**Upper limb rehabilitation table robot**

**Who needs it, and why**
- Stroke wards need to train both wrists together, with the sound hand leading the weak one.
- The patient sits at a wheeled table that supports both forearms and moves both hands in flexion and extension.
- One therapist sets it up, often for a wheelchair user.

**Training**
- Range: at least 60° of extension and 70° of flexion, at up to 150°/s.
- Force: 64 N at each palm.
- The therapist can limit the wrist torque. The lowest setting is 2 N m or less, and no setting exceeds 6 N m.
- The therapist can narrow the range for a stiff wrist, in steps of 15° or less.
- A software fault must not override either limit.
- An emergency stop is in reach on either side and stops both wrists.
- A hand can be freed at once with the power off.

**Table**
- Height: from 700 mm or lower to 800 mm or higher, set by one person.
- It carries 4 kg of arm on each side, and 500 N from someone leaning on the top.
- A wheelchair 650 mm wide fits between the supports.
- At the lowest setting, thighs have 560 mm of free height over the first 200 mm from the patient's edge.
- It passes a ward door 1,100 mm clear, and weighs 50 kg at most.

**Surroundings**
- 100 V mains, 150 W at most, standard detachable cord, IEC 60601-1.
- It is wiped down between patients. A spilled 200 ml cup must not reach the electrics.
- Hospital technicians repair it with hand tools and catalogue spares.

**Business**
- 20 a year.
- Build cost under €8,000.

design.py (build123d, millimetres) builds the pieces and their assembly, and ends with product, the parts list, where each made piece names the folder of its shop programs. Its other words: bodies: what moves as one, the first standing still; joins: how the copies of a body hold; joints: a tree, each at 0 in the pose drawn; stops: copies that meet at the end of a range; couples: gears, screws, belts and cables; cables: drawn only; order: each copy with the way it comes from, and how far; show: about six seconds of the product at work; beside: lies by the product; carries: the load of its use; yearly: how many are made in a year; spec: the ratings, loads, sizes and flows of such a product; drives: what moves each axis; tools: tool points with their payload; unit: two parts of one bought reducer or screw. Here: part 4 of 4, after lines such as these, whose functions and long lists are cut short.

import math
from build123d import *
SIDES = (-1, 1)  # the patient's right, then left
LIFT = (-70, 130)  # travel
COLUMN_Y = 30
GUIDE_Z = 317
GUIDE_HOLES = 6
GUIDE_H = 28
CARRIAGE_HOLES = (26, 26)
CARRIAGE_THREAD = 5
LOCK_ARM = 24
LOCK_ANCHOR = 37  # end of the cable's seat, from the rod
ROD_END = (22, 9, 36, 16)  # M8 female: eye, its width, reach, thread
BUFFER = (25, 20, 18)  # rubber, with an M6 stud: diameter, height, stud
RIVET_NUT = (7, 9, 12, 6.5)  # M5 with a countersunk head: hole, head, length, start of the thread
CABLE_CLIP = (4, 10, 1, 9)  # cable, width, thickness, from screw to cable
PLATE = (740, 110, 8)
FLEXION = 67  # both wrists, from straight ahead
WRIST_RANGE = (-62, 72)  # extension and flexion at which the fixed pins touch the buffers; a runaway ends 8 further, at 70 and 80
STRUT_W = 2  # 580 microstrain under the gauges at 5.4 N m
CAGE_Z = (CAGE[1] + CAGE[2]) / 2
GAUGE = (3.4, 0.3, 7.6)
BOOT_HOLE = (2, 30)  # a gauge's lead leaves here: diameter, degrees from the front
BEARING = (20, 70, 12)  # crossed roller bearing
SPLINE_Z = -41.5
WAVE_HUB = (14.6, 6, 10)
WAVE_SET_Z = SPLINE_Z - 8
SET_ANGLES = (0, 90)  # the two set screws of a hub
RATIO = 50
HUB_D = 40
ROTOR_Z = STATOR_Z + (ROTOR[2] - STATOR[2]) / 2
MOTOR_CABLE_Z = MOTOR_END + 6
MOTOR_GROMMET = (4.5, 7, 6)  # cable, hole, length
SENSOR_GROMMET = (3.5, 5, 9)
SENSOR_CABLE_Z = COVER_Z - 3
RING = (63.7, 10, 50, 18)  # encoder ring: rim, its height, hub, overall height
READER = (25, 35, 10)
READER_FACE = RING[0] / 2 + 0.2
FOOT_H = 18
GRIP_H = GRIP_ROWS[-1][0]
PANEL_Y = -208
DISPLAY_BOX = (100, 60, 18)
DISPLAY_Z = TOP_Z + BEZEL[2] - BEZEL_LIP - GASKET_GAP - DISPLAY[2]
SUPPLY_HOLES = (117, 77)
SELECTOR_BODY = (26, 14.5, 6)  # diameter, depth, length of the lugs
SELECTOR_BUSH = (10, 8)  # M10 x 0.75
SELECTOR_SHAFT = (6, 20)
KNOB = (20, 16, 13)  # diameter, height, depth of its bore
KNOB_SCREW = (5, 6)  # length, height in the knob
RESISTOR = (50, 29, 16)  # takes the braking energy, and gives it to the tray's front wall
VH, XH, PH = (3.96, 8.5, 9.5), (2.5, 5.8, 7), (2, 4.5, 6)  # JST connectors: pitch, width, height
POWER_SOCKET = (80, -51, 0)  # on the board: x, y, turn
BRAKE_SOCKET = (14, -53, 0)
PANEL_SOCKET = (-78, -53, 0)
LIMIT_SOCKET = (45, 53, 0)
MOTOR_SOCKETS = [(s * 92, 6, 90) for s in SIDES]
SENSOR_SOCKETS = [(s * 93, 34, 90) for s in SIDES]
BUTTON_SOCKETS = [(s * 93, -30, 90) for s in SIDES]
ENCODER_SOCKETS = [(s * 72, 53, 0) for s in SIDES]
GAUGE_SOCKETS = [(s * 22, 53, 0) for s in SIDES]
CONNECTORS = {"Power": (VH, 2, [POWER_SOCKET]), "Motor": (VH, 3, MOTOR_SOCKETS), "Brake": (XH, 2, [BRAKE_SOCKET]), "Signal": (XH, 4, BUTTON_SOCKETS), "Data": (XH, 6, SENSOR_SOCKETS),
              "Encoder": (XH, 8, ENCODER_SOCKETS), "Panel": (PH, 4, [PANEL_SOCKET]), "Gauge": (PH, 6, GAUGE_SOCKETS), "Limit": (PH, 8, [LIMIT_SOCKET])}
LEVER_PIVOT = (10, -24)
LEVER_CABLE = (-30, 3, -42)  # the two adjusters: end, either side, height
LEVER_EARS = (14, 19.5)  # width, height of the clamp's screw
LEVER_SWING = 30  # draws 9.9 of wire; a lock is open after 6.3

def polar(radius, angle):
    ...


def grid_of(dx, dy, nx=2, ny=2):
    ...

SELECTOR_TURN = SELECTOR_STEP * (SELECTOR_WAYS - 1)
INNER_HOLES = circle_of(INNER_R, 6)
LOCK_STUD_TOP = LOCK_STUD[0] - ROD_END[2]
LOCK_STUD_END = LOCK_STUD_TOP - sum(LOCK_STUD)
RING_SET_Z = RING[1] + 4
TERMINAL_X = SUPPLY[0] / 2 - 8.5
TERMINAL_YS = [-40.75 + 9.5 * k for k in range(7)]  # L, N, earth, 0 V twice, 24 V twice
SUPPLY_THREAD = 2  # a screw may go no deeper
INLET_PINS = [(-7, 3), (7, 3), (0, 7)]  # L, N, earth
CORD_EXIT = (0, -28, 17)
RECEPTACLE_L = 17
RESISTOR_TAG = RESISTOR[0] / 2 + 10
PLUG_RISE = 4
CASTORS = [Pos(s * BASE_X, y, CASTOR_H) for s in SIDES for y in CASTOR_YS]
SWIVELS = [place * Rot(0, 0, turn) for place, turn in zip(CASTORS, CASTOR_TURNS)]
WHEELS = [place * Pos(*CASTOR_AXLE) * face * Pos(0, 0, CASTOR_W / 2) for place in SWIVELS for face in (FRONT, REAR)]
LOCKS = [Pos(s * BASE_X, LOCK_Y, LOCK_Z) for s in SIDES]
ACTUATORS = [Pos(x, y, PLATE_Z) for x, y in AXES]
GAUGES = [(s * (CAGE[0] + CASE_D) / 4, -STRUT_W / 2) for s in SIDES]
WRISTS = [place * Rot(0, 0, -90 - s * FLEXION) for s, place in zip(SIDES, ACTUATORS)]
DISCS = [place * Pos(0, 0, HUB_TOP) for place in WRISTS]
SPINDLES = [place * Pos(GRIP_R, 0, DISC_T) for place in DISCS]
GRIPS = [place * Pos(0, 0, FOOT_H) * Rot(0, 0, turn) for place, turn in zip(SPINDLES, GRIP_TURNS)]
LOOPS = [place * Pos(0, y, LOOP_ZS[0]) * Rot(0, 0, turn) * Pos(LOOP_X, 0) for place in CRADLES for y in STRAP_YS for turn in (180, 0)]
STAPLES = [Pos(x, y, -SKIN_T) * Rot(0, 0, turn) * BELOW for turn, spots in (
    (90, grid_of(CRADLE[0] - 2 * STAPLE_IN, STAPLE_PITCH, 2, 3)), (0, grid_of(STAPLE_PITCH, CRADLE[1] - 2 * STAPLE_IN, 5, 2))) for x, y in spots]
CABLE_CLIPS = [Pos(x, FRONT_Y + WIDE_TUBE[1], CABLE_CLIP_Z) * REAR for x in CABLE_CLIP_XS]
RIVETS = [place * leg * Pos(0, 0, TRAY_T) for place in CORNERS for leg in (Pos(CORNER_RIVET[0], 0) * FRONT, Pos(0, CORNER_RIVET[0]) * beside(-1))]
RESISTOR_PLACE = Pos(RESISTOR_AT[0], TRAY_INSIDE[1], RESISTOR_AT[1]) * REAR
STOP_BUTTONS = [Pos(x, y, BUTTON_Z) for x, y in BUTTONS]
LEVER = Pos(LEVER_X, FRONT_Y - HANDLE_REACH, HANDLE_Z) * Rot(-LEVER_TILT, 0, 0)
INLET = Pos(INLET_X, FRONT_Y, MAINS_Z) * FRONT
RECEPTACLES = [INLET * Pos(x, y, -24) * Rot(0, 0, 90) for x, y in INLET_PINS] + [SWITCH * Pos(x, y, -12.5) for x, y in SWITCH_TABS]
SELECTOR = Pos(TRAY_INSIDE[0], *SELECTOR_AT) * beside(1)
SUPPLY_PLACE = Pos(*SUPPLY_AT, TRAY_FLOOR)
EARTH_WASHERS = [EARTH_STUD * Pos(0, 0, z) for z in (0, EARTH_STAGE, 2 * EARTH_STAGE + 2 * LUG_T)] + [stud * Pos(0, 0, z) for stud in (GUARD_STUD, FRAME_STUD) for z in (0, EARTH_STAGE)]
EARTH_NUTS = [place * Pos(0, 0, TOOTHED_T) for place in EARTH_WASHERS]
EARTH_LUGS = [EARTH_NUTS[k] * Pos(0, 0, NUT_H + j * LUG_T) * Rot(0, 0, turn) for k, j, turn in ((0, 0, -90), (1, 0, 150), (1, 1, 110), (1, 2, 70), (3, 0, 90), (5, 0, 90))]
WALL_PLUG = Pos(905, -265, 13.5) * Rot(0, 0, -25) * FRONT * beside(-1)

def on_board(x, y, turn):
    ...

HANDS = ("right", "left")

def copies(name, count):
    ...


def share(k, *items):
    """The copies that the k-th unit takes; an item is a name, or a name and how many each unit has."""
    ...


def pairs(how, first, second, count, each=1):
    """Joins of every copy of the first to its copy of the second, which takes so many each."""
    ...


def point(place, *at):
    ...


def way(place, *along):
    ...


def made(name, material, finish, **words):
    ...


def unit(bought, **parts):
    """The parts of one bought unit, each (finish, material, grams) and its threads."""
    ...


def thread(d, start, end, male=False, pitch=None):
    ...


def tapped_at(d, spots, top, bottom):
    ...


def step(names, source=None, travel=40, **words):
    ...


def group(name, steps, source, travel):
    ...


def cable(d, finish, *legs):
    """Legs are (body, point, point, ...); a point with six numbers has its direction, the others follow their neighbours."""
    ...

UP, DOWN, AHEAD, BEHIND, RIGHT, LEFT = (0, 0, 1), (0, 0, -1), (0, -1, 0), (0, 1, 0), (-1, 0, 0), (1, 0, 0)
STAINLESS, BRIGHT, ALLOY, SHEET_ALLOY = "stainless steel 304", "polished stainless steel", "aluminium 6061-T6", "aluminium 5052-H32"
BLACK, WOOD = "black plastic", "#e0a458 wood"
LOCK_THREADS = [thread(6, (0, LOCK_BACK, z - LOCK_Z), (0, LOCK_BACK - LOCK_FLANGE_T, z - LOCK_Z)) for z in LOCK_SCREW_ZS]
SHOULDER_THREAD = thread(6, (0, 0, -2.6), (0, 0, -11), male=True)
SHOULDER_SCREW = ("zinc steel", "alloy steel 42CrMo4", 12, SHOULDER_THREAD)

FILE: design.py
JST = {VH: ("VH", 10, 1), XH: ("XH", 3, 0.6), PH: ("PH", 2, 0.4)}  # name, amperes, grams
SET_NUT = ("stainless steel", STAINLESS, 1.7, *tapped_at(5, [(0, 0)], -RIVET_NUT[3], -RIVET_NUT[2]))

PIECES = {
    **{key: value for name in ("Base rail", "Base cross rail", "Rail cap", "Right post", "Left post", "Nut bar", "Stop block", "Foot plate", "Foot lug", "Guide band", "Leg", "Head block", "Right beam",
                               "Left beam", "Shelf beam", "Sleeve", "Front tube", "Rear tube", "Ledge", "Bearer", "Castor boss", "Handle backing", "Handle bracket", "Button plate", "Clamp ring",
                               "Stop lug", "Stop pad", "Carriage shim", "Carriage sleeve", "Lock sleeve", "Clip sleeve", "Dial")
       for key, value in made(name, STAINLESS, BRIGHT).items()},
    **made("Leg cap", STAINLESS, BRIGHT, folder="rail_cap"),
    **{key: value for name in ("Drive plate", "Motor housing", "End cover", "Encoder cap", "Cup adapter", "Output hub", "Turntable", "Handle bar", "Bezel")
       for key, value in made(name, ALLOY, "aluminium").items()},
    **made("Gear housing", "aluminium 7075-T6", "aluminium"),  # its struts stay elastic when the turntable runs into a buffer
    **made("Wrist buffer", "rubber NBR", "black rubber"),
    **made("Gauge boot", "rubber NBR", "black rubber"),
    **made("Setting pin", "stainless steel 303", "stainless steel"),
    **made("Rotor shaft", "stainless steel 303", "stainless steel"),
    **made("Grip spindle", "stainless steel 303", "stainless steel"),
    **made("Tray", SHEET_ALLOY, "aluminium"),
    **made("Service cover", SHEET_ALLOY, "aluminium"),
    **made("Mains guard", SHEET_ALLOY, "aluminium"),
    **made("Corner angle", "aluminium 6063-T6", "aluminium"),
    **made("Main board", "plywood", WOOD),
    **made("Shelf board", "plywood", WOOD),
    **made("Green cover", "acrylic", "#8cc21e plastic"),
    **made("Spill ring", ALLOY, "black anodised aluminium"),
    **made("Panel gasket", "foam", "black foam"),
    **made("Grip", "PA12", BLACK),
    **made("Upper clip", "PA12", "#c8201e plastic", folder="strap_clip"),
    **made("Lower clip", "PA12", BLACK, folder="strap_clip"),
    **made("Cradle board", "plywood", "plywood"),
    **made("Cradle pad", "foam", "grey foam"),
    # Wipe-clean cloth, coated with polyurethane
    **made("Cradle cover", "fabric", "#1c1c1e plastic"),
    **made("Cradle end", "fabric", "#1c1c1e plastic"),
    # Nylon webbing, coated with polyurethane; each strap's tails close on it with hook and loop, sewn on
    **{key: value for name in ("Hand strap", "Wrist strap", "Elbow strap", "Loop tab") for key, value in made(name, "fabric", BLACK).items()},
    **{key: value for name in ("Hook tape", "Loop tape") for key, value in made(name, "fabric", "black fabric").items()},
    **made("Controller board", "FR4", "green plastic"),
    **unit("twin-wheel castor 75 x 50 with brake, 100 high, stem M10 x 15, 100 kg", Castor_stem=("zinc steel", "mild steel S235", 35, thread(10, (0, 0, 15), (0, 0, 0), male=True)),
           Castor_body=("light grey plastic", "PA6", 70), Castor_wheel=("dark grey rubber", "PA6", 45), Wheel_cap=("light grey plastic", "PA6", 6)),
    **unit("tube plug 60 x 30, ribbed", Post_plug=(BLACK, "LDPE", 10), Front_plug=(BLACK, "LDPE", 10), Rear_plug=(BLACK, "LDPE", 10)),
    **unit("tube plug 50 x 25, ribbed", Rail_plug=(BLACK, "LDPE", 8)),
    **unit("hole plug 12 mm, flat head 15.5, panel 0.8 to 3.2", Shelf_hole_plug=(BLACK, "PA6", 0.6), Front_hole_plug=(BLACK, "PA6", 0.6)),
    **unit("profile rail 15, 340 long", Guide_rail=("steel", "hardened shaft steel", 493)),
    **unit("ball carriage for profile rail 15, standard, 11.4 kN", Carriage=("steel", "hardened shaft steel", 180, *tapped_at(4, grid_of(*CARRIAGE_HOLES), GUIDE_H, GUIDE_H - CARRIAGE_THREAD))),
    **unit("rubber buffer with stud 25 x 20, M6 x 18, 26 kg", Buffer_stud=("zinc steel", "mild steel S235", 10, thread(6, (0, 0, 0), (0, 0, -BUFFER[2]), male=True)), Buffer=("black rubber", "rubber", 9)),
    **unit("gas spring with eyes 10/22, stroke 250, length 604, 140 N, oil-damped over the whole inward stroke", Gas_spring_tube=("black paint", "mild steel S235", 240), Gas_spring_rod=("chrome", "hardened shaft steel", 205)),
    **unit("wrap-spring rod lock 10 mm on a swivel flange, stroke 210, holds 4 kN, cable release, open at 15 of 24 degrees", Right_lock=("zinc steel", "mild steel S235", 260), Left_lock=("zinc steel", "mild steel S235", 260),
           Lock_flange=("zinc steel", "mild steel S235", 160, *LOCK_THREADS), Lock_lever=("zinc steel", "mild steel S235", 25),
           Lock_rod=("chrome", "hardened shaft steel", 222, thread(8, (0, 0, LOCK_STUD_TOP), (0, 0, LOCK_STUD_END), male=True))),
    **unit("female rod end M8, right-hand, bore 8, 10 kN", Rod_end=("zinc steel", "mild steel S235", 32.7, thread(8, (0, 0, -ROD_END[2]), (0, 0, ROD_END[3] - ROD_END[2]))),
           Rod_end_ball=("chrome", "bearing steel 100Cr6", 10.3)),
    **unit("shoulder screw 8 x 10, M6, ISO 7379, 12.9", Foot_pin=SHOULDER_SCREW, Head_pin=SHOULDER_SCREW),
    **unit("shoulder screw 8 x 16, M6, ISO 7379, 12.9", Lock_pin=("zinc steel", "alloy steel 42CrMo4", 14, SHOULDER_THREAD)),
    **unit("twin-cable brake lever for a 22.2 bar, with return spring", Lever_blade=("dark grey paint", "aluminium A380", 35),
           Lever_body=("black paint", "aluminium A380", 55, thread(5, (0, 0.75, LEVER_EARS[1]), (0, LEVER_EARS[0] / 2, LEVER_EARS[1])))),
    **unit("bolted crossed roller bearing 20 x 70 x 12, sealed on both sides, static 8.35 kN", Output_bearing_outer=("steel", "bearing steel 100Cr6", 205), Output_bearing_seal=("black rubber", "rubber NBR", 0.4),
           Output_bearing_inner=("steel", "bearing steel 100Cr6", 85, *tapped_at(3, INNER_HOLES, BEARING[2], 0))),
    **unit("strain wave reducer, size 14 cup set with a 6 mm hub, ratio 50, rated 5.4 N m", Circular_spline=("steel", "ductile iron", 45), Flexspline=("steel", "alloy steel 42CrMo4", 18),
           Wave_generator=("steel", "bearing steel 100Cr6", 27, *[thread(3, *[(*polar(d / 2, a), WAVE_SET_Z - SPLINE_Z) for d in WAVE_HUB[:2]]) for a in SET_ANGLES])),
    **unit("frameless torque motor 50 x 8, bore 26, 0.25 N m, 24 V 3.4 A", Stator=("dark steel", "electrical steel M270-35A", 40), Winding=("copper", "copper", 21), Rotor=("nickel", "mild steel S235", 32)),
    **unit("14-bit on-axis magnetic encoder module, 3.3 V", Motor_sensor=("green plastic", "FR4", 4)),
    **unit("diametrically magnetised disc magnet 6 x 3, for on-axis encoders", Sensor_magnet=("nickel", "mild steel S235", 0.6)),
    **unit("rotary shaft seal 8 x 14 x 4, NBR", Shaft_seal=("black rubber", "rubber NBR", 0.8)),
    **unit("V-ring V-60A, axial lip seal for a 58 to 63 seat, NBR", **{"V-ring": ("black rubber", "rubber NBR", 6)}),
    **unit("strain gauge, half bridge of two grids, 350 ohm, compensated for aluminium", Torque_gauge=("#c8902a plastic", "PET", 0.01)),
    **unit("absolute magnetic encoder ring 64, bore 40, 19 bit", Encoder_ring=("aluminium", ALLOY, 78, *[thread(4, (*polar(RING[2] / 2, a), RING_SET_Z), (*polar(HUB_D / 2, a), RING_SET_Z)) for a in SET_ANGLES])),
    **unit("read head for the absolute encoder ring, 5 V, RS-422", Encoder_reader=(BLACK, "aluminium A380", 32)),
    **unit("touch display module 5.6 inch, 24 V 4 W, RS-232", Touch_panel=("dark grey plastic", "glass", 260)),
    **unit("low emergency stop button, 22 mm mount, mushroom 40, latching, 2 NC 24 V 3 A", Button_body=(BLACK, "PA6", 14, thread(22, (0, 0, -13), (0, 0, -0.5), male=True, pitch=1.5)),
           Button_head=("#d01820 plastic", "PC", 14), Button_nut=(BLACK, "PA6", 4, thread(22, (0, 0, 0), (0, 0, -6), pitch=1.5)), Button_contacts=(BLACK, "PA6", 28)),
    **unit("enclosed medical power supply 100 V to 24 V 150 W, 6.5 A, IEC 60601-1, 2 x MOPP, leakage under 0.1 mA, 159 x 97 x 30", Power_supply=("aluminium", SHEET_ALLOY, 480, *tapped_at(3, grid_of(*SUPPLY_HOLES), 0, SUPPLY_THREAD))),
    **unit("IEC appliance inlet C14, 10 A, with a fuse T3.15 A in each lead, screwed", Mains_inlet=(BLACK, "PA6 V0", 18)),
    **unit("angled IEC C13 connector of a cord set, 10 A", Cord_connector=(BLACK, "PVC", 30)),
    **unit("NEMA 5-15P mains plug of a cord set, 125 V 15 A", Mains_plug=(BLACK, "PVC", 30)),
    **unit("lit rocker switch 21 x 24, 2-pole, 250 V 6 A, lamp 100 V", Mains_switch=(BLACK, "PA6 V0", 6), Switch_rocker=("#1c9a48 plastic", "PC", 2)),
    **unit("indexed rotary selector switch, 3 poles x 4 ways, bush M10 x 0.75, 6 mm shaft with a flat, solder lugs, 0.15 A", Selector_shaft=("white plastic", "PA6", 0.8),
           Selector_body=(BLACK, "PA6", 9.5, thread(SELECTOR_BUSH[0], (0, 0, 0.5), (0, 0, SELECTOR_BUSH[1]), male=True, pitch=0.75)),
           Selector_nut=("nickel", "brass C360", 2.1, thread(SELECTOR_BUSH[0], (0, 0, 0), (0, 0, 2.5), pitch=0.75))),
    **unit("knurled aluminium knob 20 x 16 for a 6 mm shaft, with an M3 set screw", Knob=("aluminium", ALLOY, 11.3, thread(3, *[(-d / 2, 0, KNOB_SCREW[1]) for d in (SELECTOR_SHAFT[0], KNOB[0])])),
           Knob_screw=("blackened steel", "alloy steel 42CrMo4", 0.2, thread(3, (0, 0, 0), (0, 0, -KNOB_SCREW[0]), male=True))),
    **unit("crimp ring terminal M4, 1.5 mm2", Earth_lug=("tin", "copper", 1)),
    **unit("toothed lock washer M4, DIN 6798 A, stainless", Earth_washer=("stainless steel", STAINLESS, 0.1)),
    **unit("fully insulated crimp receptacle for a 4.8 x 0.8 tab", Tab_receptacle=("#c8201e plastic", "PA6", 0.7)),
    **unit("aluminium-housed power resistor 15 ohm, 50 W", Brake_resistor=("aluminium", ALLOY, 30)),
    **unit("nylon P-clip 4 mm, M4", Cable_clip=("white plastic", "PA6", 0.5)),
    **{f"{kind} {half}": {"bought": f"JST {JST[family][0]} connector, {ways} ways, {JST[family][1]} A", "finish": "white plastic", "material": "PA6", "grams": JST[family][2]}
       for kind, (family, ways, _) in CONNECTORS.items() for half in ("socket", "plug")},
    **unit("staple 80/8, crown 12.8 x leg 8, upholstery", Staple=("zinc steel", "mild steel S235", 0.13)),
    **unit("screw-in insert for wood, M5 x 10, outside 10", Shelf_insert=("zinc steel", "zinc", 2, thread(5, (0, 0, -3.5), (0, 0, -10)), thread(10, (0, 0, 0), (0, 0, -10), male=True, pitch=-3))),
    **unit("blind rivet nut M5, countersunk head, sheet 1.5-4, stainless", Board_nut=SET_NUT, Bearer_nut=SET_NUT, Tray_nut=SET_NUT, Band_nut=SET_NUT, Foot_nut=SET_NUT),
    **unit("weld stud M4 x 12, ISO 13918 PT, stainless", Frame_stud=("stainless steel", STAINLESS, 1.1, thread(4, (0, 0, 1), (0, 0, 12), male=True))),
    **unit("strap loop 50, wire 3", Strap_loop=("nickel", "mild steel S235", 8)),
    **unit("soft plug for a 16 hole", Grip_plug=("black rubber", "TPE", 1)),
    **unit("rubber cable bush, 4.5 cable, 7 hole", Motor_grommet=("black rubber", "rubber", 0.3)),
    **unit("rubber cable bush, 3.5 cable, 5 hole", Sensor_grommet=("black rubber", "rubber", 0.2)),
    **unit("large washer M3, 9 x 0.8, ISO 7093", Shaft_washer=("stainless steel", STAINLESS, 0.4), Bezel_washer=("stainless steel", STAINLESS, 0.4)),
    **unit("large washer M5, 15 x 1.2, ISO 7093", Grip_washer=("stainless steel", STAINLESS, 1.4)),
    "Wave washer": {"bought": "wave spring washer for bearing 698, 18.6 x 15.3 x 0.25, free 1.9, 25 N", "finish": "blackened steel", "material": "spring steel", "grams": 0.2, "flexible": True},
    **{name: {"bought": standard} for standard, *names in [
        ("BEARING 698", "Motor bearing inner", "Motor bearing outer"), ("MAGNET 6x3", "Cover magnet"), ("ORING 51x1.5", "Housing O-ring"),
        ("ISO2338 6x18", "Turntable pin"), ("ISO2338 4x10", "Hub dowel"), ("ISO2338 3x20", "Reader dowel"),
        ("ISO4762 M3x6", "Shaft screw", "Resistor screw"), ("ISO4762 M3x10", "Adapter screw", "Cup screw"), ("ISO4762 M3x12", "Spline screw"), ("ISO4762 M3x14", "Motor screw"), ("ISO4762 M3x16", "Bearing screw"),
        ("ISO4762 M3x20", "Bezel screw", "Reader screw"), ("ISO4762 M3x30", "Hub screw"), ("ISO4762 M4x16", "Guide screw"), ("ISO4762 M4x30", "Carriage screw"),
        ("ISO4762 M5x10", "Grip screw"), ("ISO4762 M5x12", "Shelf screw"), ("ISO4762 M5x16", "Lever screw", "Foot screw"), ("ISO4762 M6x70", "Lock screw"), ("ISO4762 M8x70", "Shelf bolt"),
        ("ISO7380 M3x25", "Cap screw"), ("ISO7380 M4x40", "Cable clip screw"), ("ISO7380 M5x16", "Band screw", "Tray screw"),
        ("ISO10642 M3x10", "Inlet screw"), ("ISO10642 M4x16", "Mount screw", "Turntable screw"), ("ISO10642 M5x20", "Bearer screw"),
        ("ISO10642 M6x16", "Spindle screw", "Plate screw"), ("ISO7045 M3x4", "Supply screw"), ("ISO7045 M3x6", "Controller screw"),
        ("ISO4026 M3x4", "Wave set screw"), ("ISO4026 M4x5", "Ring set screw"), ("ISO4026 M4x6", "Port plug"), ("ISO7089 M3", "Supply washer"),
        ("ISO4032 M4", "Earth nut"), ("ISO4035 M8", "Jam nut"), ("ISO10511 M3", "Inlet nut"), ("ISO10511 M4", "Cable clip nut"), ("ISO7040 M8", "Shelf nut"),
        ("CLINCH M3", "Resistor nut"), ("CLINCH M4", "Clinch nut", "Guard nut"), ("RIVET 3x3", "Corner rivet"), ("STANDOFF M3x10", "Standoff"), ("STUD M4x18", "Earth stud"), ("TAPPING 2.9x9.5", "Clip screw"),
        ("STUD M4x12", "Guard stud"), ("WOOD 3x12", "Button screw", "Spill ring screw")] for name in names},
    **{name: {"bought": standard, "finish": "stainless steel"} for standard, *names in [
        ("ISO7380 M4x6", "Service screw", "Guard screw"), ("ISO7380 M5x12", "Handle screw"), ("ISO7380 M6x16", "Bar screw"), ("ISO10642 M5x25", "Rear board screw"), ("ISO10642 M5x30", "Board screw")] for name in names},
}

ACTUATOR_FIXED = ("Gear housing", ("Torque gauge", 2), "Gauge boot", "Output bearing outer", ("Bearing screw", 6), "Circular spline", ("Spline screw", 6), "Motor housing", "Port plug", ("Motor screw", 4), "Stator",
                  ("Winding", 2), ("Motor bearing outer", 2), "Wave washer", "End cover", "Encoder cap", "Motor sensor", ("Cap screw", 4), ("Mount screw", 4), "Encoder reader",
                  ("Reader screw", 2), ("Reader dowel", 2), ("Output bearing seal", 2), "Shaft seal", "Housing O-ring", "Motor grommet", "Sensor grommet",
                  "Spill ring", ("Spill ring screw", 4), "V-ring", ("Wrist buffer", 2))
CRADLE_PARTS = ("Hook tape", ("Loop tape", 2), "Cradle board", "Cradle pad", "Cradle cover", ("Cradle end", 2), ("Staple", len(STAPLES)), ("Loop tab", 4), ("Strap loop", 4), "Wrist strap", "Elbow strap")
FRAME_PARTS = ("Leg", "Leg cap", ("Carriage", 2), ("Carriage shim", 2), ("Carriage sleeve", 8), ("Carriage screw", 8), "Stop lug", "Head block", "Head pin", "Lock pin", "Lock rod", "Rod end",
               "Rod end ball", "Jam nut", "Clip sleeve", "Cable clip", "Cable clip screw", "Cable clip nut", "Gas spring tube", ("Sleeve", 4), "Ledge", "Bearer", "Bearer nut", "Bearer screw",
               "Shelf beam", ("Front plug", 2), ("Rear plug", 2), ("Shelf bolt", 2), ("Shelf nut", 2), ("Shelf insert", 2), ("Shelf screw", 2), ("Shelf hole plug", 2), ("Board nut", 2),
               ("Board screw", 2), "Rear board screw", ("Plate screw", 2), ("Tray nut", 3), ("Tray screw", 3))
DESK_PARTS = ("Right beam", "Left beam", "Front tube", "Front hole plug", "Frame stud", "Rear tube", "Shelf board", "Main board", "Drive plate", "Touch panel", "Panel gasket", "Bezel", ("Bezel washer", 4), ("Bezel screw", 4),
              ("Button plate", 2), ("Button screw", 4), ("Button body", 2), ("Button nut", 2), ("Button contacts", 2), "Handle backing", "Handle bracket", ("Handle screw", 3), "Handle bar",
              ("Bar screw", 2), "Lever body", "Lever screw")
TRAY_PARTS = ("Tray", "Service cover", ("Service screw", 6), ("Clinch nut", 6), "Power supply", ("Supply washer", 4), ("Supply screw", 4), "Mains inlet", ("Inlet screw", 2), ("Inlet nut", 2),
              "Cord connector", "Mains switch", "Switch rocker", "Earth stud", ("Earth nut", len(EARTH_NUTS)), ("Earth washer", len(EARTH_WASHERS)), ("Earth lug", len(EARTH_LUGS)), ("Standoff", 6), "Controller board", ("Controller screw", 6),
              ("Corner angle", 2), ("Corner rivet", 4), "Mains guard", ("Guard nut", 2), ("Guard screw", 2), "Brake resistor", ("Resistor screw", 2), ("Resistor nut", 2), ("Tab receptacle", len(RECEPTACLES)),
              "Guard stud", "Selector body", "Selector nut", "Dial")
WRIST_PARTS = ("Output bearing inner", "Cup adapter", ("Adapter screw", 6), "Flexspline", "Clamp ring", ("Cup screw", 6), "Output hub", ("Hub screw", 6), "Hub dowel", "Encoder ring", ("Ring set screw", 2),
               "Turntable", ("Turntable screw", 3), ("Turntable pin", 2), ("Setting pin", 2), "Green cover", ("Cover magnet", 3), "Grip spindle", "Spindle screw", "Grip washer", "Grip screw")
ROTOR_PARTS = ("Rotor", "Rotor shaft", "Wave generator", ("Wave set screw", 2), "Shaft washer", "Shaft screw", ("Motor bearing inner", 2), "Sensor magnet")
GRIP_PARTS = ("Grip", "Grip plug", "Hand strap", "Upper clip", "Lower clip", ("Clip screw", 2))
BEAMS, POSTS = ("Right beam-1", "Left beam-1"), ("Right post-1", "Left post-1")
BUFFERS = [share(k, "Buffer stud", "Buffer") for k in range(4)]  # two on the posts, two on the legs
SOCKETS, PLUGS = ([copy for kind, (_, _, places) in CONNECTORS.items() for copy in copies(f"{kind} {half}", len(places))] for half in ("socket", "plug"))

BODIES = {
    "base": copies("Base rail", 2),
    "top": [copy for k in range(2) for copy in share(k, *FRAME_PARTS, *ACTUATOR_FIXED, *CRADLE_PARTS)] + share(0, *DESK_PARTS, *TRAY_PARTS) + SOCKETS + PLUGS + BUFFERS[2] + BUFFERS[3],
    "release lever": ["Lever blade-1"],
    "torque knob": ["Selector shaft-1", "Knob-1", "Knob screw-1"],
    **{f"{hand} {name}": share(k, *parts) for k, hand in enumerate(HANDS)
       for name, parts in (("turntable", WRIST_PARTS), ("rotor", ROTOR_PARTS), ("grip", GRIP_PARTS), ("lock lever", ["Lock lever"]), ("stop button", ["Button head"]))},
    **{f"castor {k + 1}": share(k, "Castor body") for k in range(len(SWIVELS))},
    **{f"wheel {k + 1}": share(k, "Castor wheel", "Wheel cap") for k in range(len(WHEELS))},
}

JOINS = [
    *pairs("weld", "Base rail", "Base cross rail", 2, 2), *pairs("weld", "Rail cap", "Base rail", 2), *pairs("weld", "Castor boss", "Base rail", 4, 2),
    *[[column, other, "weld"] for k, column in enumerate(POSTS) for other in share(k, "Base rail", "Nut bar", "Stop block")],
    *pairs("weld", "Stop pad", "Guide band", 2), *pairs("weld", "Stop lug", "Leg", 2),
    *pairs("weld", "Foot lug", "Foot plate", 2), *pairs("weld", "Head block", "Leg", 2), *pairs("weld", "Leg cap", "Leg", 2),
    *[[beam, other, "weld"] for k, beam in enumerate(BEAMS) for other in ("Front tube-1", "Rear tube-1", *share(k, "Leg", "Ledge"))],
    *pairs("weld", "Bearer", "Front tube", 2, 2), *pairs("weld", "Bearer", "Rear tube", 2, 2), *pairs("weld", "Handle backing", "Front tube", 1), *pairs("weld", "Frame stud", "Front tube", 1),
    *pairs("press", "Rail plug", "Base rail", 2), *[[plug, column, "press"] for plug, column in zip(copies("Post plug", 2), POSTS)],
    *[[plug, beam, "press"] for end in ("Front plug", "Rear plug") for k in range(2) for plug, beam in zip(share(k, (end, 2)), [BEAMS[k], *share(k, "Shelf beam")])],
    *pairs("snap", "Shelf hole plug", "Shelf beam", 4, 2), *pairs("snap", "Front hole plug", "Front tube", 1),
    *pairs("press", "V-ring", "Spill ring", 2), *pairs("press", "Turntable pin", "Turntable", 4, 2), *pairs("press", "Hub dowel", "Output hub", 2), *pairs("press", "Grip plug", "Grip", 2),
    *pairs("press", "Motor bearing inner", "Rotor shaft", 4, 2), *pairs("press", "Clinch nut", "Tray", 6, 6), *pairs("press", "Standoff", "Tray", 6, 6), *pairs("press", "Earth stud", "Tray", 1),
    *pairs("press", "Motor grommet", "Motor housing", 2), *pairs("press", "Sensor grommet", "Encoder cap", 2), *pairs("press", "Shaft seal", "Motor housing", 2),
    *pairs("press", "Reader dowel", "Gear housing", 4, 2), *pairs("press", "Guard nut", "Mains guard", 2, 2), *pairs("press", "Guard stud", "Mains guard", 1), *pairs("press", "Resistor nut", "Tray", 2, 2),
    *[[receptacle, "Mains inlet-1" if k < len(INLET_PINS) else "Mains switch-1", "press"] for k, receptacle in enumerate(copies("Tab receptacle", len(RECEPTACLES)))],
    # A rivet nut is set by pulling its neck into a collar behind the wall
    *pairs("crimp", "Board nut", "Front tube", 4, 4), *pairs("crimp", "Bearer nut", "Bearer", 2), *pairs("crimp", "Foot nut", "Base rail", 4, 2),
    *[[one, tube, "crimp"] for tubes, nuts in ((POSTS, ("Band nut", 4)), (BEAMS, ("Tray nut", 3))) for k, tube in enumerate(tubes) for one in share(k, nuts)],
    *pairs("glue", "Stator", "Motor housing", 2), *pairs("glue", "Rotor", "Rotor shaft", 2), *pairs("glue", "Sensor magnet", "Rotor shaft", 2), *pairs("glue", "Motor sensor", "Encoder cap", 2),
    *pairs("glue", "Torque gauge", "Gear housing", 4, 2), *pairs("glue", "Gauge boot", "Gear housing", 2), *pairs("glue", "Wrist buffer", "Spill ring", 4, 2), *pairs("glue", "Panel gasket", "Touch panel", 1),
    # Threadlocker on the screws that turn, or that a turning piece rubs
    *pairs("glue", "Shaft screw", "Rotor shaft", 2), *pairs("glue", "Wave set screw", "Wave generator", 4, 2), *pairs("glue", "Ring set screw", "Encoder ring", 4, 2),
    *pairs("glue", "Spindle screw", "Grip spindle", 2), *pairs("glue", "Grip screw", "Grip spindle", 2),
    *pairs("glue", "Port plug", "Motor housing", 2),  # thread sealant
    *pairs("glue", "Cover magnet", "Green cover", 6, 3), *pairs("magnet", "Cover magnet", "Turntable screw", 6),
    *pairs("glue", "Bezel", "Main board", 1), *pairs("glue", "Button plate", "Main board", 2, 2), *pairs("glue", "Spill ring", "Main board", 2, 2),  # bedded in silicone against spills; the screws hold them
    *pairs("glue", "Hook tape", "Shelf board", 2, 2), *pairs("glue", "Loop tape", "Cradle board", 4, 2), *pairs("glue", "Cradle pad", "Cradle board", 2), *pairs("glue", "Cradle cover", "Cradle pad", 2),
    *pairs("glue", "Cradle end", "Cradle pad", 4, 2), *pairs("sew", "Cradle end", "Cradle cover", 4, 2),
    *pairs("sew", "Loop tab", "Cradle cover", 8, 4),  # both legs are sewn down together before the cover is stretched on
    *[[tape, f"Hook tape-{k % 2 + 1}", "rests"] for k, tape in enumerate(copies("Loop tape", 4))],  # hook and loop grip each other where the therapist sets the cradles
    ["Lever body-1", "Handle bar-1", "clamp"], ["Mains switch-1", "Tray-1", "snap"],
    ["Cord connector-1", "Mains inlet-1", "press"],  # plugged in; its contacts hold it
    *[[socket, "Controller board-1", "solder"] for socket in SOCKETS],
]

LOCK_SWING = 24
BUTTON_TRAVEL = 5
WRIST_ENDS = [end - FLEXION for end in WRIST_RANGE]  # flexion is positive

JOINTS = [
    {"name": "lift", "type": "slide", "on": "base", "moves": "top", "at": [0, COLUMN_Y, GUIDE_Z], "axis": UP, "range": list(LIFT), "holds_by": ["Lock rod-1", "Right lock-1"], "after": {"release": LEVER_SWING}},
    {"name": "release", "type": "hinge", "on": "top", "moves": "release lever", "at": point(LEVER, LEVER_PIVOT[0], 0, LEVER_PIVOT[1]), "axis": way(LEVER, *AHEAD), "range": [0, LEVER_SWING], "holds_by": "hand"},
    {"name": "torque trip", "type": "hinge", "on": "top", "moves": "torque knob", "at": point(SELECTOR, 0, 0, 0), "axis": RIGHT, "range": [0, SELECTOR_TURN], "holds_by": ["Selector shaft-1", "Selector body-1"]},
    *[joint for k, (s, hand) in enumerate(zip(SIDES, HANDS)) for joint in (
        {"name": f"{hand} wrist", "type": "hinge", "on": "top", "moves": f"{hand} turntable", "at": point(DISCS[k], 0, 0, 0), "axis": [0, 0, -s], "range": WRIST_ENDS},
        {"name": f"{hand} rotor", "type": "hinge", "on": "top", "moves": f"{hand} rotor", "at": point(ACTUATORS[k], 0, 0, ROTOR_Z), "axis": [0, 0, -s]},
        {"name": f"{hand} grip", "type": "hinge", "on": f"{hand} turntable", "moves": f"{hand} grip", "at": point(GRIPS[k], 0, 0, 0), "axis": [0, 0, -s]},
        {"name": f"{hand} lock", "type": "hinge", "on": "base", "moves": f"{hand} lock lever", "at": point(LOCKS[k], 0, 0, 0), "axis": [0, 0, -s], "range": [0, LOCK_SWING]},
        {"name": f"{hand} stop", "type": "slide", "on": "top", "moves": f"{hand} stop button", "at": point(STOP_BUTTONS[k], 0, 0, 0), "axis": DOWN, "range": [0, BUTTON_TRAVEL],
         "holds_by": share(k, "Button head", "Button body")})],
    *[{"name": f"swivel {k + 1}", "type": "hinge", "on": "base", "moves": f"castor {k + 1}", "at": point(place, 0, 0, 0), "axis": UP} for k, place in enumerate(SWIVELS)],
    *[{"name": f"wheel {k + 1}", "type": "hinge", "on": f"castor {k // 2 + 1}", "moves": f"wheel {k + 1}", "at": point(place, 0, 0, 0), "axis": way(place, *UP)} for k, place in enumerate(WHEELS)],
]


def actuator_steps(k):
    own = lambda *items: share(k, *items)
    inner, outer, set_screws = own(("Motor bearing inner", 2)), own(("Motor bearing outer", 2)), own(("Wave set screw", 2))
    wave = [step(own("Wave generator")), step(set_screws[1], BEHIND)]  # this screw is started now, and tightened through the port with the other
    output = [step(own("Output bearing outer", "Output bearing inner", ("Output bearing seal", 2))), step(own("Cup adapter"), DOWN), step(own(("Adapter screw", 6)), DOWN), step(own("Flexspline"), DOWN),
              step(own("Clamp ring"), DOWN), step(own(("Cup screw", 6)), DOWN)]
    rotor = [step(own("Rotor shaft")), step(own("Rotor"), DOWN), step([inner[0], outer[0]], UP), step([inner[1], outer[1]], DOWN), step(own("Sensor magnet"), DOWN)]
    motor = [step(own("Motor housing")), step(own("Motor grommet"), AHEAD), step(own("Stator", ("Winding", 2)), DOWN), *group(f"{HANDS[k]} rotor", rotor, DOWN, 60), step(own("Wave washer"), DOWN), step(own("End cover"), DOWN),
             *group(f"{HANDS[k]} cap", [step(own("Encoder cap")), step(own("Sensor grommet"), AHEAD), step(own("Motor sensor"), UP)], DOWN, 20), step(own(("Cap screw", 4)), DOWN),
             step(own("Shaft seal"), UP), step(own("Housing O-ring"), UP), *group(f"{HANDS[k]} wave generator", wave, UP, 40),
             step(own("Shaft washer"), UP), step(own("Shaft screw"), UP), step(set_screws[0], LEFT), step(own("Port plug"), LEFT)]
    actuator = [step(own("Gear housing")), step(own(("Reader dowel", 2)), UP), step(own(("Torque gauge", 2)), AHEAD), step(own("Gauge boot"), DOWN),
                *group(f"{HANDS[k]} output", output, UP, 60), step(own(("Bearing screw", 6)), UP), step(own("Circular spline"), DOWN),
                step(own(("Spline screw", 6)), DOWN), *group(f"{HANDS[k]} motor", motor, DOWN, 30), step(own(("Motor screw", 4)), DOWN, 70)]
    return [*group(f"{HANDS[k]} actuator", actuator, DOWN, 30), step(own(("Mount screw", 4)), UP), step(own("Output hub"), UP), step(own(("Hub screw", 6)), UP), step(own("Hub dowel"), UP),
            step(own("Encoder ring"), UP), *[step(name, way(WRISTS[k], *polar(1, a), 0), 30) for name, a in zip(own(("Ring set screw", 2)), SET_ANGLES)],
            step(own("Encoder reader"), UP), step(own(("Reader screw", 2)), UP)]


def turntable_steps(k):
    own = lambda *items: share(k, *items)
    disc = [step(own("Turntable")), step(own(("Turntable pin", 2)), DOWN), step(own("Grip spindle"), UP), step(own("Spindle screw"), DOWN)]
    screws = own(("Clip screw", 2))
    grip = [step(own("Grip")), step(own("Upper clip"), UP), step(screws[0], UP), step(own("Lower clip"), DOWN), step(screws[1], DOWN), step(own("Hand strap"), in_place="threaded")]
    cover = [step(own("Green cover")), step(own(("Cover magnet", 3)), DOWN)]
    return [*group(f"{HANDS[k]} turntable", disc, UP, 30), step(own(("Turntable screw", 3)), UP), step(own(("Setting pin", 2)), UP, 20), *group(f"{HANDS[k]} cover", cover, UP, 120),
            *group(f"{HANDS[k]} grip", grip, UP, 100), step(own("Grip washer"), UP, 60), step(own("Grip screw"), UP, 60), step(own("Grip plug"), UP)]


def cradle_steps(k):
    own = lambda *items: share(k, *items)
    steps = [step(own("Cradle board")), step(own("Cradle pad"), UP), step(own("Cradle cover"), AHEAD, 170), *[step(end, source) for end, source in zip(own(("Cradle end", 2)), (AHEAD, BEHIND))],
             step(own(("Staple", len(STAPLES))), DOWN), step(own(("Loop tape", 2)), DOWN),
             *[step(tab, way(place, *LEFT)) for tab, place in zip(own(("Loop tab", 4)), LOOPS[4 * k:])], step(own(("Strap loop", 4)), in_place="threaded"),  # the tab is threaded through its loop
             step(own("Wrist strap", "Elbow strap"), in_place="threaded")]
    return group(f"{HANDS[k]} cradle", steps, UP, 40)


def each_side(name, count, inward, travel=40):
    """The right, then the left copies, from between the columns or from outside."""
    return [step(share(k, (name, count)), (-s if inward else s, 0, 0), travel) for k, s in enumerate(SIDES)]


def both(*items):
    return share(0, *items) + share(1, *items)


FRAME_STEPS = [
    step("Front tube-1"), step("Handle backing-1", LEFT, 200), step("Frame stud-1", BEHIND), step(BEAMS[0], RIGHT), step(BEAMS[1], LEFT), step("Rear tube-1", UP, 80), step(both("Bearer"), UP),
    step(both("Leg"), DOWN), step(both("Leg cap"), DOWN), step(both("Head block"), AHEAD), step(both("Stop lug"), BEHIND), step(both("Ledge"), UP, 60),
    *[step(parts, UP) for parts in BUFFERS[2:]], step(both("Cable clip screw"), AHEAD, 50), step(both("Clip sleeve"), BEHIND, 50), step(both("Cable clip"), BEHIND), step(both("Cable clip nut"), BEHIND),
    step(both(("Board nut", 2), "Bearer nut"), UP), step(both(("Tray nut", 3)), DOWN),
    step(copies("Front plug", 4)[::2], AHEAD), step(copies("Rear plug", 4)[::2], BEHIND), step("Front hole plug-1", AHEAD)]
# Each shelf beam is bolted to the frame by itself; then the board is laid on both, and its screws find their places in the slots.
SHELF_STEPS = [
    *each_side("Shelf beam", 1, False), step(copies("Front plug", 4)[1::2], AHEAD), step(copies("Rear plug", 4)[1::2], BEHIND),
    *each_side("Sleeve", 2, False), *[step(share(k + 2, ("Sleeve", 2)), (-s, 0, 0)) for k, s in enumerate(SIDES)], *each_side("Shelf bolt", 2, False, 90), *each_side("Shelf nut", 2, True),
    *group("shelf", [step("Shelf board-1"), step(copies("Shelf insert", 4), DOWN), step(both("Hook tape"), UP)], UP, 40), step(copies("Shelf screw", 4), DOWN, 90), step(copies("Shelf hole plug", 4), DOWN)]
BOARD_STEPS = [
    step("Main board-1"), step("Touch panel-1", UP), step("Panel gasket-1", UP), step("Bezel-1", UP), step(copies("Bezel washer", 4), DOWN), step(copies("Bezel screw", 4), DOWN),
    *[one for k, hand in enumerate(HANDS) for one in group(f"{hand} stop button", [
        step(share(k, "Button plate")), step(share(k, "Button body", "Button head"), UP), step(share(k, "Button nut"), DOWN), step(share(k, "Button contacts"), DOWN)], UP, 60)],
    step(copies("Button screw", 4), UP), step(both("Spill ring"), UP), step(both(("Spill ring screw", 4)), UP), step(both("V-ring", ("Wrist buffer", 2)), UP)]

TRAY_STEPS = [
    step("Tray-1"), step(copies("Clinch nut", 6), BEHIND, 20), step(both("Resistor nut"), AHEAD, 20), step(copies("Standoff", 6), DOWN), step("Earth stud-1", DOWN), step(both("Corner angle"), UP, 60),
    *[step(rivet, way(place, *UP)) for rivet, place in zip(copies("Corner rivet", 4), RIVETS)],
    step("Brake resistor-1", BEHIND), step(both("Resistor screw"), BEHIND), step("Mains inlet-1", AHEAD), step(copies("Inlet screw", 2), AHEAD),
    step(copies("Inlet nut", 2), BEHIND), step(["Mains switch-1", "Switch rocker-1"], AHEAD), step("Power supply-1", UP, 70), step(copies("Supply washer", 4), DOWN), step(copies("Supply screw", 4), DOWN),
    *[step(f"Earth {name}", UP) for name in ("washer-1", "nut-1", "lug-1", "washer-2", "nut-2", "lug-2", "lug-3", "lug-4", "washer-3", "nut-3")], step(copies("Tab receptacle", len(RECEPTACLES)), BEHIND, 15),
    *group("guard", [step("Mains guard-1"), step(both("Guard nut"), RIGHT, 20), step("Guard stud-1", DOWN, 20)], UP, 70), step(both("Guard screw"), LEFT),
    *[step(f"Earth {name}", UP) for name in ("washer-4", "nut-4", "lug-5", "washer-5", "nut-5")],
    step(["Selector body-1", "Selector shaft-1"], RIGHT, 30), step("Dial-1", LEFT, 25), step("Selector nut-1", LEFT, 25), step(["Knob-1", "Knob screw-1"], LEFT, 20),
    *group("controller", [step("Controller board-1"), step(SOCKETS, UP)], UP, 60), step(copies("Controller screw", 6), UP), step("Service cover-1", AHEAD), step(copies("Service screw", 6), AHEAD)]


def front_and_rear(name):
    return [step(share(j, (name, 2)) + share(j + 2, (name, 2)), source) for j, source in enumerate((AHEAD, BEHIND))]


def plug_steps():
    """Each plug comes down over the middle of the controller, and moves out to its socket under the bearers and the drive plate."""
    sockets = [at for _, _, places in CONNECTORS.values() for at in places]
    inward = [(-math.copysign(25, x), 0, 0) if turn else (0, -math.copysign(25, y), 0) for x, y, turn in sockets]
    return [step([plug for plug, own in zip(PLUGS, inward) if own == move], path=[[0, 0, 30], list(move), [0, 0, 100]]) for move in sorted(set(inward))]


# For service the turntables come off and the main board lifts on its cables' slack; this leaves the plugs, the controller, the power supply and the drive plate open from above.
ORDER = [
    step("Base cross rail-1"), *each_side("Base rail", 1, False), step(both("Rail cap"), AHEAD), step(copies("Castor boss", 4), DOWN), step(copies("Foot nut", 4), UP),
    *[one for k, (s, hand) in enumerate(zip(SIDES, HANDS)) for one in group(f"{hand} post", [
        step(POSTS[k]), step(share(k, "Nut bar"), UP, 340), step(share(k, "Stop block"), (-s, 0, 0))], UP, 40)],
    *[one for k, hand in enumerate(HANDS) for one in group(f"{hand} foot", [step(share(k, "Foot plate")), step(share(k, "Foot lug"), UP)], AHEAD, 60)],
    step(copies("Foot screw", 4), UP), *[step(parts, UP) for parts in BUFFERS[:2]], *front_and_rear("Band nut"), step(both("Rail plug"), BEHIND), step(both("Post plug"), UP),
    *[step(share(k, "Castor stem", "Castor body", ("Castor wheel", 2), ("Wheel cap", 2)), DOWN) for k in range(len(CASTORS))],
    *each_side("Guide rail", 1, True), *each_side("Guide screw", GUIDE_HOLES, True), step(copies("Carriage", 4)[::2], UP, 280), step(copies("Carriage", 4)[1::2], UP, 220),
    *group("frame", FRAME_STEPS, UP, 280), step(copies("Carriage shim", 4), AHEAD, 60), *each_side("Carriage sleeve", 8, True), *each_side("Carriage screw", 8, True),
    *[one for k, (s, hand) in enumerate(zip(SIDES, HANDS)) for one in group(f"{hand} band", [step(share(k, "Guide band")), step(share(k, "Stop pad"), BEHIND)], (-s, 0, 0), 100)], *front_and_rear("Band screw"),
    *[step(share(k, "Gas spring tube", "Gas spring rod"), AHEAD) for k in range(2)], step(both("Foot pin", "Head pin"), AHEAD),
    *[one for k, hand in enumerate(HANDS) for one in group(f"{hand} lock", [
        step([f"{hand.title()} lock-1", *share(k, "Lock flange", "Lock lever", "Lock rod")]), step(share(k, "Jam nut"), UP), step(share(k, "Rod end", "Rod end ball"), UP)], AHEAD, 40)],
    step(copies("Lock sleeve", 4), BEHIND, 70), step(copies("Lock screw", 4), BEHIND, 80), step(both("Lock pin"), AHEAD),
    *group("drives", [step("Drive plate-1"), *actuator_steps(0), *actuator_steps(1)], UP, 140), step(both(("Plate screw", 2), "Bearer screw"), UP),
    *group("tray", TRAY_STEPS, DOWN, 80), step(copies("Tray screw", 6), DOWN), *[step(f"Earth {name}", BEHIND) for name in ("washer-6", "nut-6", "lug-6", "washer-7", "nut-7")], *plug_steps(),
    *group("main board", BOARD_STEPS, UP, 70), step(both(("Board screw", 2), "Rear board screw"), UP), *turntable_steps(0), *turntable_steps(1), *SHELF_STEPS,
    step("Handle bracket-1", AHEAD), step(copies("Handle screw", 3), AHEAD), *group("handle", [step("Handle bar-1"), step(["Lever body-1", "Lever blade-1"], RIGHT, 60), step("Lever screw-1", way(LEVER, *AHEAD))], AHEAD, 40),
    *each_side("Bar screw", 1, False), *cradle_steps(0), *cradle_steps(1), step("Cord connector-1", AHEAD, 20), step("Mains plug-1", UP),
]


def into(socket, kind, aside=0):
    """Where a lead enters its plug, from above."""
    return (*point(on_board(*socket), aside, 0, kind[2] + PLUG_RISE), *DOWN)


def over(socket, high, back=0):
    x, y, z = point(on_board(*socket), 0, 0, high)
    return x + math.copysign(back, x), y, z


def actuator_cables(k):
    s, place = SIDES[k], ACTUATORS[k]
    at = lambda inward, ahead, z: point(place, -s * inward, -ahead, z)
    reader = READER_FACE + READER[0] + 4

    def gauge_lead(side, *run):
        """Side 1 is the strut nearer to the desk's middle."""
        spot = lambda r, angle: at(side * polar(r, angle)[1], polar(r, angle)[0], CAGE_Z)
        outward = (-s * side * polar(1, BOOT_HOLE[1])[1], -polar(1, BOOT_HOLE[1])[0], 0)
        return cable(1.6, "grey rubber", ("top", (*at(side * GAUGES[1][0], STRUT_W / 2 + GAUGE[1], CAGE_Z), *AHEAD), spot(32, 68), spot(28, 45), (*spot(36, BOOT_HOLE[1]), *outward), (*spot(44, BOOT_HOLE[1]), *outward),
                                          *run, over(GAUGE_SOCKETS[k], 56 - 3 * side, 35), into(GAUGE_SOCKETS[k], PH, s * side * 1.5 * PH[0])))

    return [
        cable(MOTOR_GROMMET[0], "black rubber", ("top", (*at(0, 21, MOTOR_CABLE_Z + 0.5), *AHEAD), (*at(0, 36, MOTOR_CABLE_Z), *AHEAD), at(18, 70, -70), over(MOTOR_SOCKETS[k], 41, 26), into(MOTOR_SOCKETS[k], VH))),
        cable(SENSOR_GROMMET[0], "grey rubber", ("top", (*at(0, 12, SENSOR_CABLE_Z), *AHEAD), (*at(0, 35, SENSOR_CABLE_Z), *AHEAD), at(17, 57, SENSOR_CABLE_Z), at(37, 64, -89), at(47, 71, -71),
                                                 over(SENSOR_SOCKETS[k], 36, 15), into(SENSOR_SOCKETS[k], XH))),
        cable(4, "black rubber", ("top", (*at(0, reader, PLATE[2] + READER[2] / 2), *AHEAD), (*at(0, reader + 19, -6), *DOWN), at(30, 82, -38), over(ENCODER_SOCKETS[k], 48, 28), into(ENCODER_SOCKETS[k], XH))),
        gauge_lead(1, at(50, 58, CAGE_Z - 2)), gauge_lead(-1, at(-14, 56, CAGE_Z), at(45, 64, CAGE_Z)),
        cable(4, "grey rubber", ("top", (*point(STOP_BUTTONS[k], -s * 15, 5, -39), -s, 0, 0), (s * 245, -215, 680), (s * 255, -160, 674), (s * 205, -135, 668), (s * 180, -190, 660), over(BUTTON_SOCKETS[k], 50, 35), into(BUTTON_SOCKETS[k], XH))),
    ]


def terminal(k, out=False):
    return (*point(SUPPLY_PLACE, TERMINAL_X + 3, TERMINAL_YS[k], 19), *(LEFT if out else RIGHT))


def inlet_pin(k):
    return (*point(RECEPTACLES[k], 0, 0, -RECEPTACLE_L), *BEHIND)


def switch_tab(k, out=False):
    return (*point(RECEPTACLES[len(INLET_PINS) + k], 0, 0, -RECEPTACLE_L), *(BEHIND if out else AHEAD))


def resistor_tag(side):
    return (*point(RESISTOR_PLACE, side * RESISTOR_TAG, 0, RESISTOR[2] / 2), side, 0, 0)


def through_clip(k):
    return (*point(CABLE_CLIPS[k], 0, CABLE_CLIP[3], CABLE_CLIP[0] / 2 + CABLE_CLIP[2]), *RIGHT)


def lug_end(k, along):
    return (*point(EARTH_LUGS[k], 17, 0, 1.65), *way(EARTH_LUGS[k], along, 0, 0))


def release_cables(k, top, base):
    """The sheath from the lever's adjuster to the lock's seat, and the wire in it from the blade to the lock's lever."""
    s, inward = SIDES[k], way(LEVER, *RIGHT)
    at_lever = lambda x: (*point(LEVER, x, s * LEVER_CABLE[1], LEVER_CABLE[2]), *inward)
    at_lock = lambda x: (*point(LOCKS[k], -s * x, -LOCK_ARM, 0), s, 0, 0)
    legs = ("top", at_lever(LEVER_CABLE[0]), *top), ("base", *base, at_lock(LOCK_ANCHOR))
    return [cable(5, "black rubber", *legs), cable(1.6, "steel", ("release lever", at_lever(3)), *legs, (f"{HANDS[k]} lock lever", at_lock(4.5)))]


product = {
    "name": "Bilateral wrist rehabilitation table robot",
    "yearly": 20,
    "pieces": PIECES,
    "bodies": BODIES,
    "joins": JOINS,
    "joints": JOINTS,
    "stops": [{"joint": "lift", "at": LIFT[0], "between": ["Leg cap-1", "Buffer-1"]}, {"joint": "lift", "at": LIFT[1], "between": ["Buffer-3", "Stop pad-1"]},
              *[{"joint": f"{hand} wrist", "at": end, "between": [pin, buffer]} for k, (s, hand) in enumerate(zip(SIDES, HANDS))
                for end, pin, buffer in zip(WRIST_ENDS[::-s], share(k, ("Turntable pin", 2)), share(k, ("Wrist buffer", 2)))]],
    "couples": [couple for k, hand in enumerate(HANDS) for couple in (
        {"follows": f"{hand} rotor", "drive": f"{hand} wrist", "ratio": -RATIO, "between": share(k, "Wave generator", "Flexspline"), "unit": True},
        {"follows": f"{hand} lock", "drive": "release", "ratio": LOCK_SWING / LEVER_SWING, "cable": True})],
    "drives": [{"joint": f"{hand} wrist", "by": share(k, "Stator", "Rotor"), "rated": 5.4, "peak": 8, "speed": 180, "brake": False} for k, hand in enumerate(HANDS)],
    "tools": [{"on": f"Grip-{k + 1}", "at": point(place, 0, 0, GRIP_H / 2), "payload_kg": 4} for k, place in enumerate(GRIPS)],
    # Mains, 100 V 2 A: cord, inlet with two fuses, two-pole switch, medical power supply; the earth goes to the tray's stud, and on to the supply, the guard's stud and the frame's stud.
    # 24 V, 6.5 A from the power supply, to four quick fuses on the board: motor rail 3.15 A, touch panel 0.5 A, 5 V converter 0.5 A, stop loops 0.315 A.
    # Motor rail, 24 V: behind two force-guided relays in series, a soft start and a blocking diode. Each relay's coil runs through one contact of each stop button, so either button cuts both drives.
    # Braking: above 27 V a chopper switches the motor rail onto the 15 ohm resistor (49 W; both wrists give back 20 W at most), 2 x 0.5 mm2 to a JST XH plug.
    # 5 V, 1 A from the converter: encoder readers and comparators. 3.3 V, 0.3 A from a regulator: processor, line drivers and motor sensors. 3.3 V, 30 mA from a second one: torque gauges and references.
    # Each motor: a three-phase bridge with three current amplifiers (DRV8316, 8 A peak; the motor takes 3.4 A), 3 x 0.5 mm2 to a JST VH plug. The drives need no brake: their axes are upright.
    # Comparators switch both bridges off, without the processor, at the trip that the selector sets: 1.5, 2.5, 4 or 5.1 N m at either wrist, and with it 1.1, 1.5, 2.1 or 2.5 A in any phase.
    # Selector: 8 x 0.08 mm2 to a JST PH plug. Unplugged it gives the lowest trip, and a broken core in use trips the drives.
    # Each motor sensor: SPI, 6 cores. Each encoder reader: RS-422 receiver behind two TVS arrays, 6 cores. Each pair of torque gauges: an instrumentation amplifier, 2 x 3 cores.
    # Each stop button: 4 cores to the relays' coils. Touch panel: 24 V and RS-232, 4 cores. There is no fan. No cable passes a wrist axis.
    "cables": [
        *actuator_cables(0), *actuator_cables(1),
        cable(CABLE_CLIP[0], "grey rubber", ("top", (-30, PANEL_Y, DISPLAY_Z - DISPLAY_BOX[2], *DOWN), (-8, -190, 668), (45, -190, 658), (66, -222, 652), (30, -248, 650, *RIGHT), through_clip(1), through_clip(0),
                                             (-126, -226, 646), (-100, -203, 636), into(PANEL_SOCKET, PH))),
        cable(4, "grey rubber", ("top", (*point(SELECTOR, 0, 0, -SELECTOR_BODY[1]), *RIGHT), (300, -115, 624), (250, -130, 642), (190, -135, 649), (130, -135, 652), (70, -118, 642), into(LIMIT_SOCKET, PH))),
        cable(2.5, "red rubber", ("top", terminal(5, True), (296, -153, 622, *UP), (270, -153, 640), (180, -158, 640), over(POWER_SOCKET, 42, 22), into(POWER_SOCKET, VH, -VH[0] / 2))),
        cable(2.5, "black rubber", ("top", terminal(4, True), (294, -163, 620, *UP), (268, -163, 635), (180, -167, 633), over(POWER_SOCKET, 35, 25), into(POWER_SOCKET, VH, VH[0] / 2))),
        cable(2, "white rubber", ("top", resistor_tag(-1), (70, -258, 620), (30, -222, 630), into(BRAKE_SOCKET, XH, -XH[0] / 2))),
        cable(2, "white rubber", ("top", resistor_tag(1), (193, -261, 613, *BEHIND), (176, -247, 617, *RIGHT), (80, -240, 624), (34, -216, 626), into(BRAKE_SOCKET, XH, XH[0] / 2))),
        cable(2.5, "black rubber", ("top", inlet_pin(0), (298, -229, 617, *RIGHT), (257, -236, 619, *RIGHT), switch_tab(3))),
        cable(2.5, "white rubber", ("top", inlet_pin(1), (305, -221, 614, *RIGHT), (252, -229, 622, *RIGHT), switch_tab(1))),
        cable(2.5, "black rubber", ("top", switch_tab(2, True), (260, -236, 608), (286, -232, 605), (298, -217, 605, *BEHIND), terminal(0))),
        cable(2.5, "white rubber", ("top", switch_tab(0, True), (256, -226, 599), (294, -226, 597), (308, -208, 602, *BEHIND), terminal(1))),
        cable(2.5, "green rubber", ("top", inlet_pin(2), (329, -224, 625), (347, -231, 622), (348, -247, 607), (339, -239, 595), lug_end(0, -1))),
        cable(2.5, "green rubber", ("top", lug_end(1, 1), (302, -183, 601), terminal(2))),
        cable(2.5, "green rubber", ("top", lug_end(2, 1), (322, -160, 608), (319, -154, 622, *UP), (318, -163, 636), lug_end(4, -1))),
        cable(2.5, "green rubber", ("top", lug_end(3, 1), (346, -161, 612), (345, -161, 634), (342, -185, 642), (341, -230, 641), lug_end(5, -1))),
        cable(7, "black rubber", ("top", (*point(INLET, *CORD_EXIT), *DOWN), (343, -330, 523), (377, -310, 443)),
              ("base", (474, -270, 316), (525, -220, 215), (660, -140, 45), (721, -75, 3.6), (772, -108, 3.6), (762, -175, 3.6), (805, -220, 6), (*point(WALL_PLUG, 0, 0, 46), *way(WALL_PLUG, *DOWN)))),
        *release_cables(0, [(70, -427, 605), (24, -451, 566), (-46, -447, 445)], [(-77, -410, 357), (-148, -246, 204), (-286, -90, 248), (-354, -54, 355)]),
        *release_cables(1, [(140, -371, 607), (123, -384, 565), (141, -381, 522)], [(266, -290, 458), (298, -183, 485), (303, -146, 475), (320, -85, 407)]),
    ],
    "order": ORDER,
    "show": [
        {"move": {"release": LEVER_SWING}, "seconds": 0.3}, {"move": {"lift": 50}, "seconds": 0.9}, {"move": {"release": 0}, "seconds": 0.3},
        {"move": {"right wrist": -124, "left wrist": -124}, "seconds": 1.3}, {"move": {"right wrist": 0, "left wrist": 0}, "seconds": 1.3},
        {"move": {"right wrist": -124, "left wrist": -10}, "seconds": 1.1}, {"move": {"right wrist": -10, "left wrist": -124}, "seconds": 1.1},
    ],
    "carries": [{"on": ["Main board-1"], "newtons": 500}, {"on": copies("Cradle cover", 2), "newtons": 80}],
    "beside": ["Mains plug-1"],
    "spec": {
        "grams": 35000,
        "volts": 100, "watts": 150,
        "loads": [{"on": f"Grip-{k + 1}", "newtons": 64, "way": way(place, *BEHIND), "at": point(place, 0, 0, FOOT_H + GRIP_H / 2)} for k, place in enumerate(SPINDLES)],
    },
}
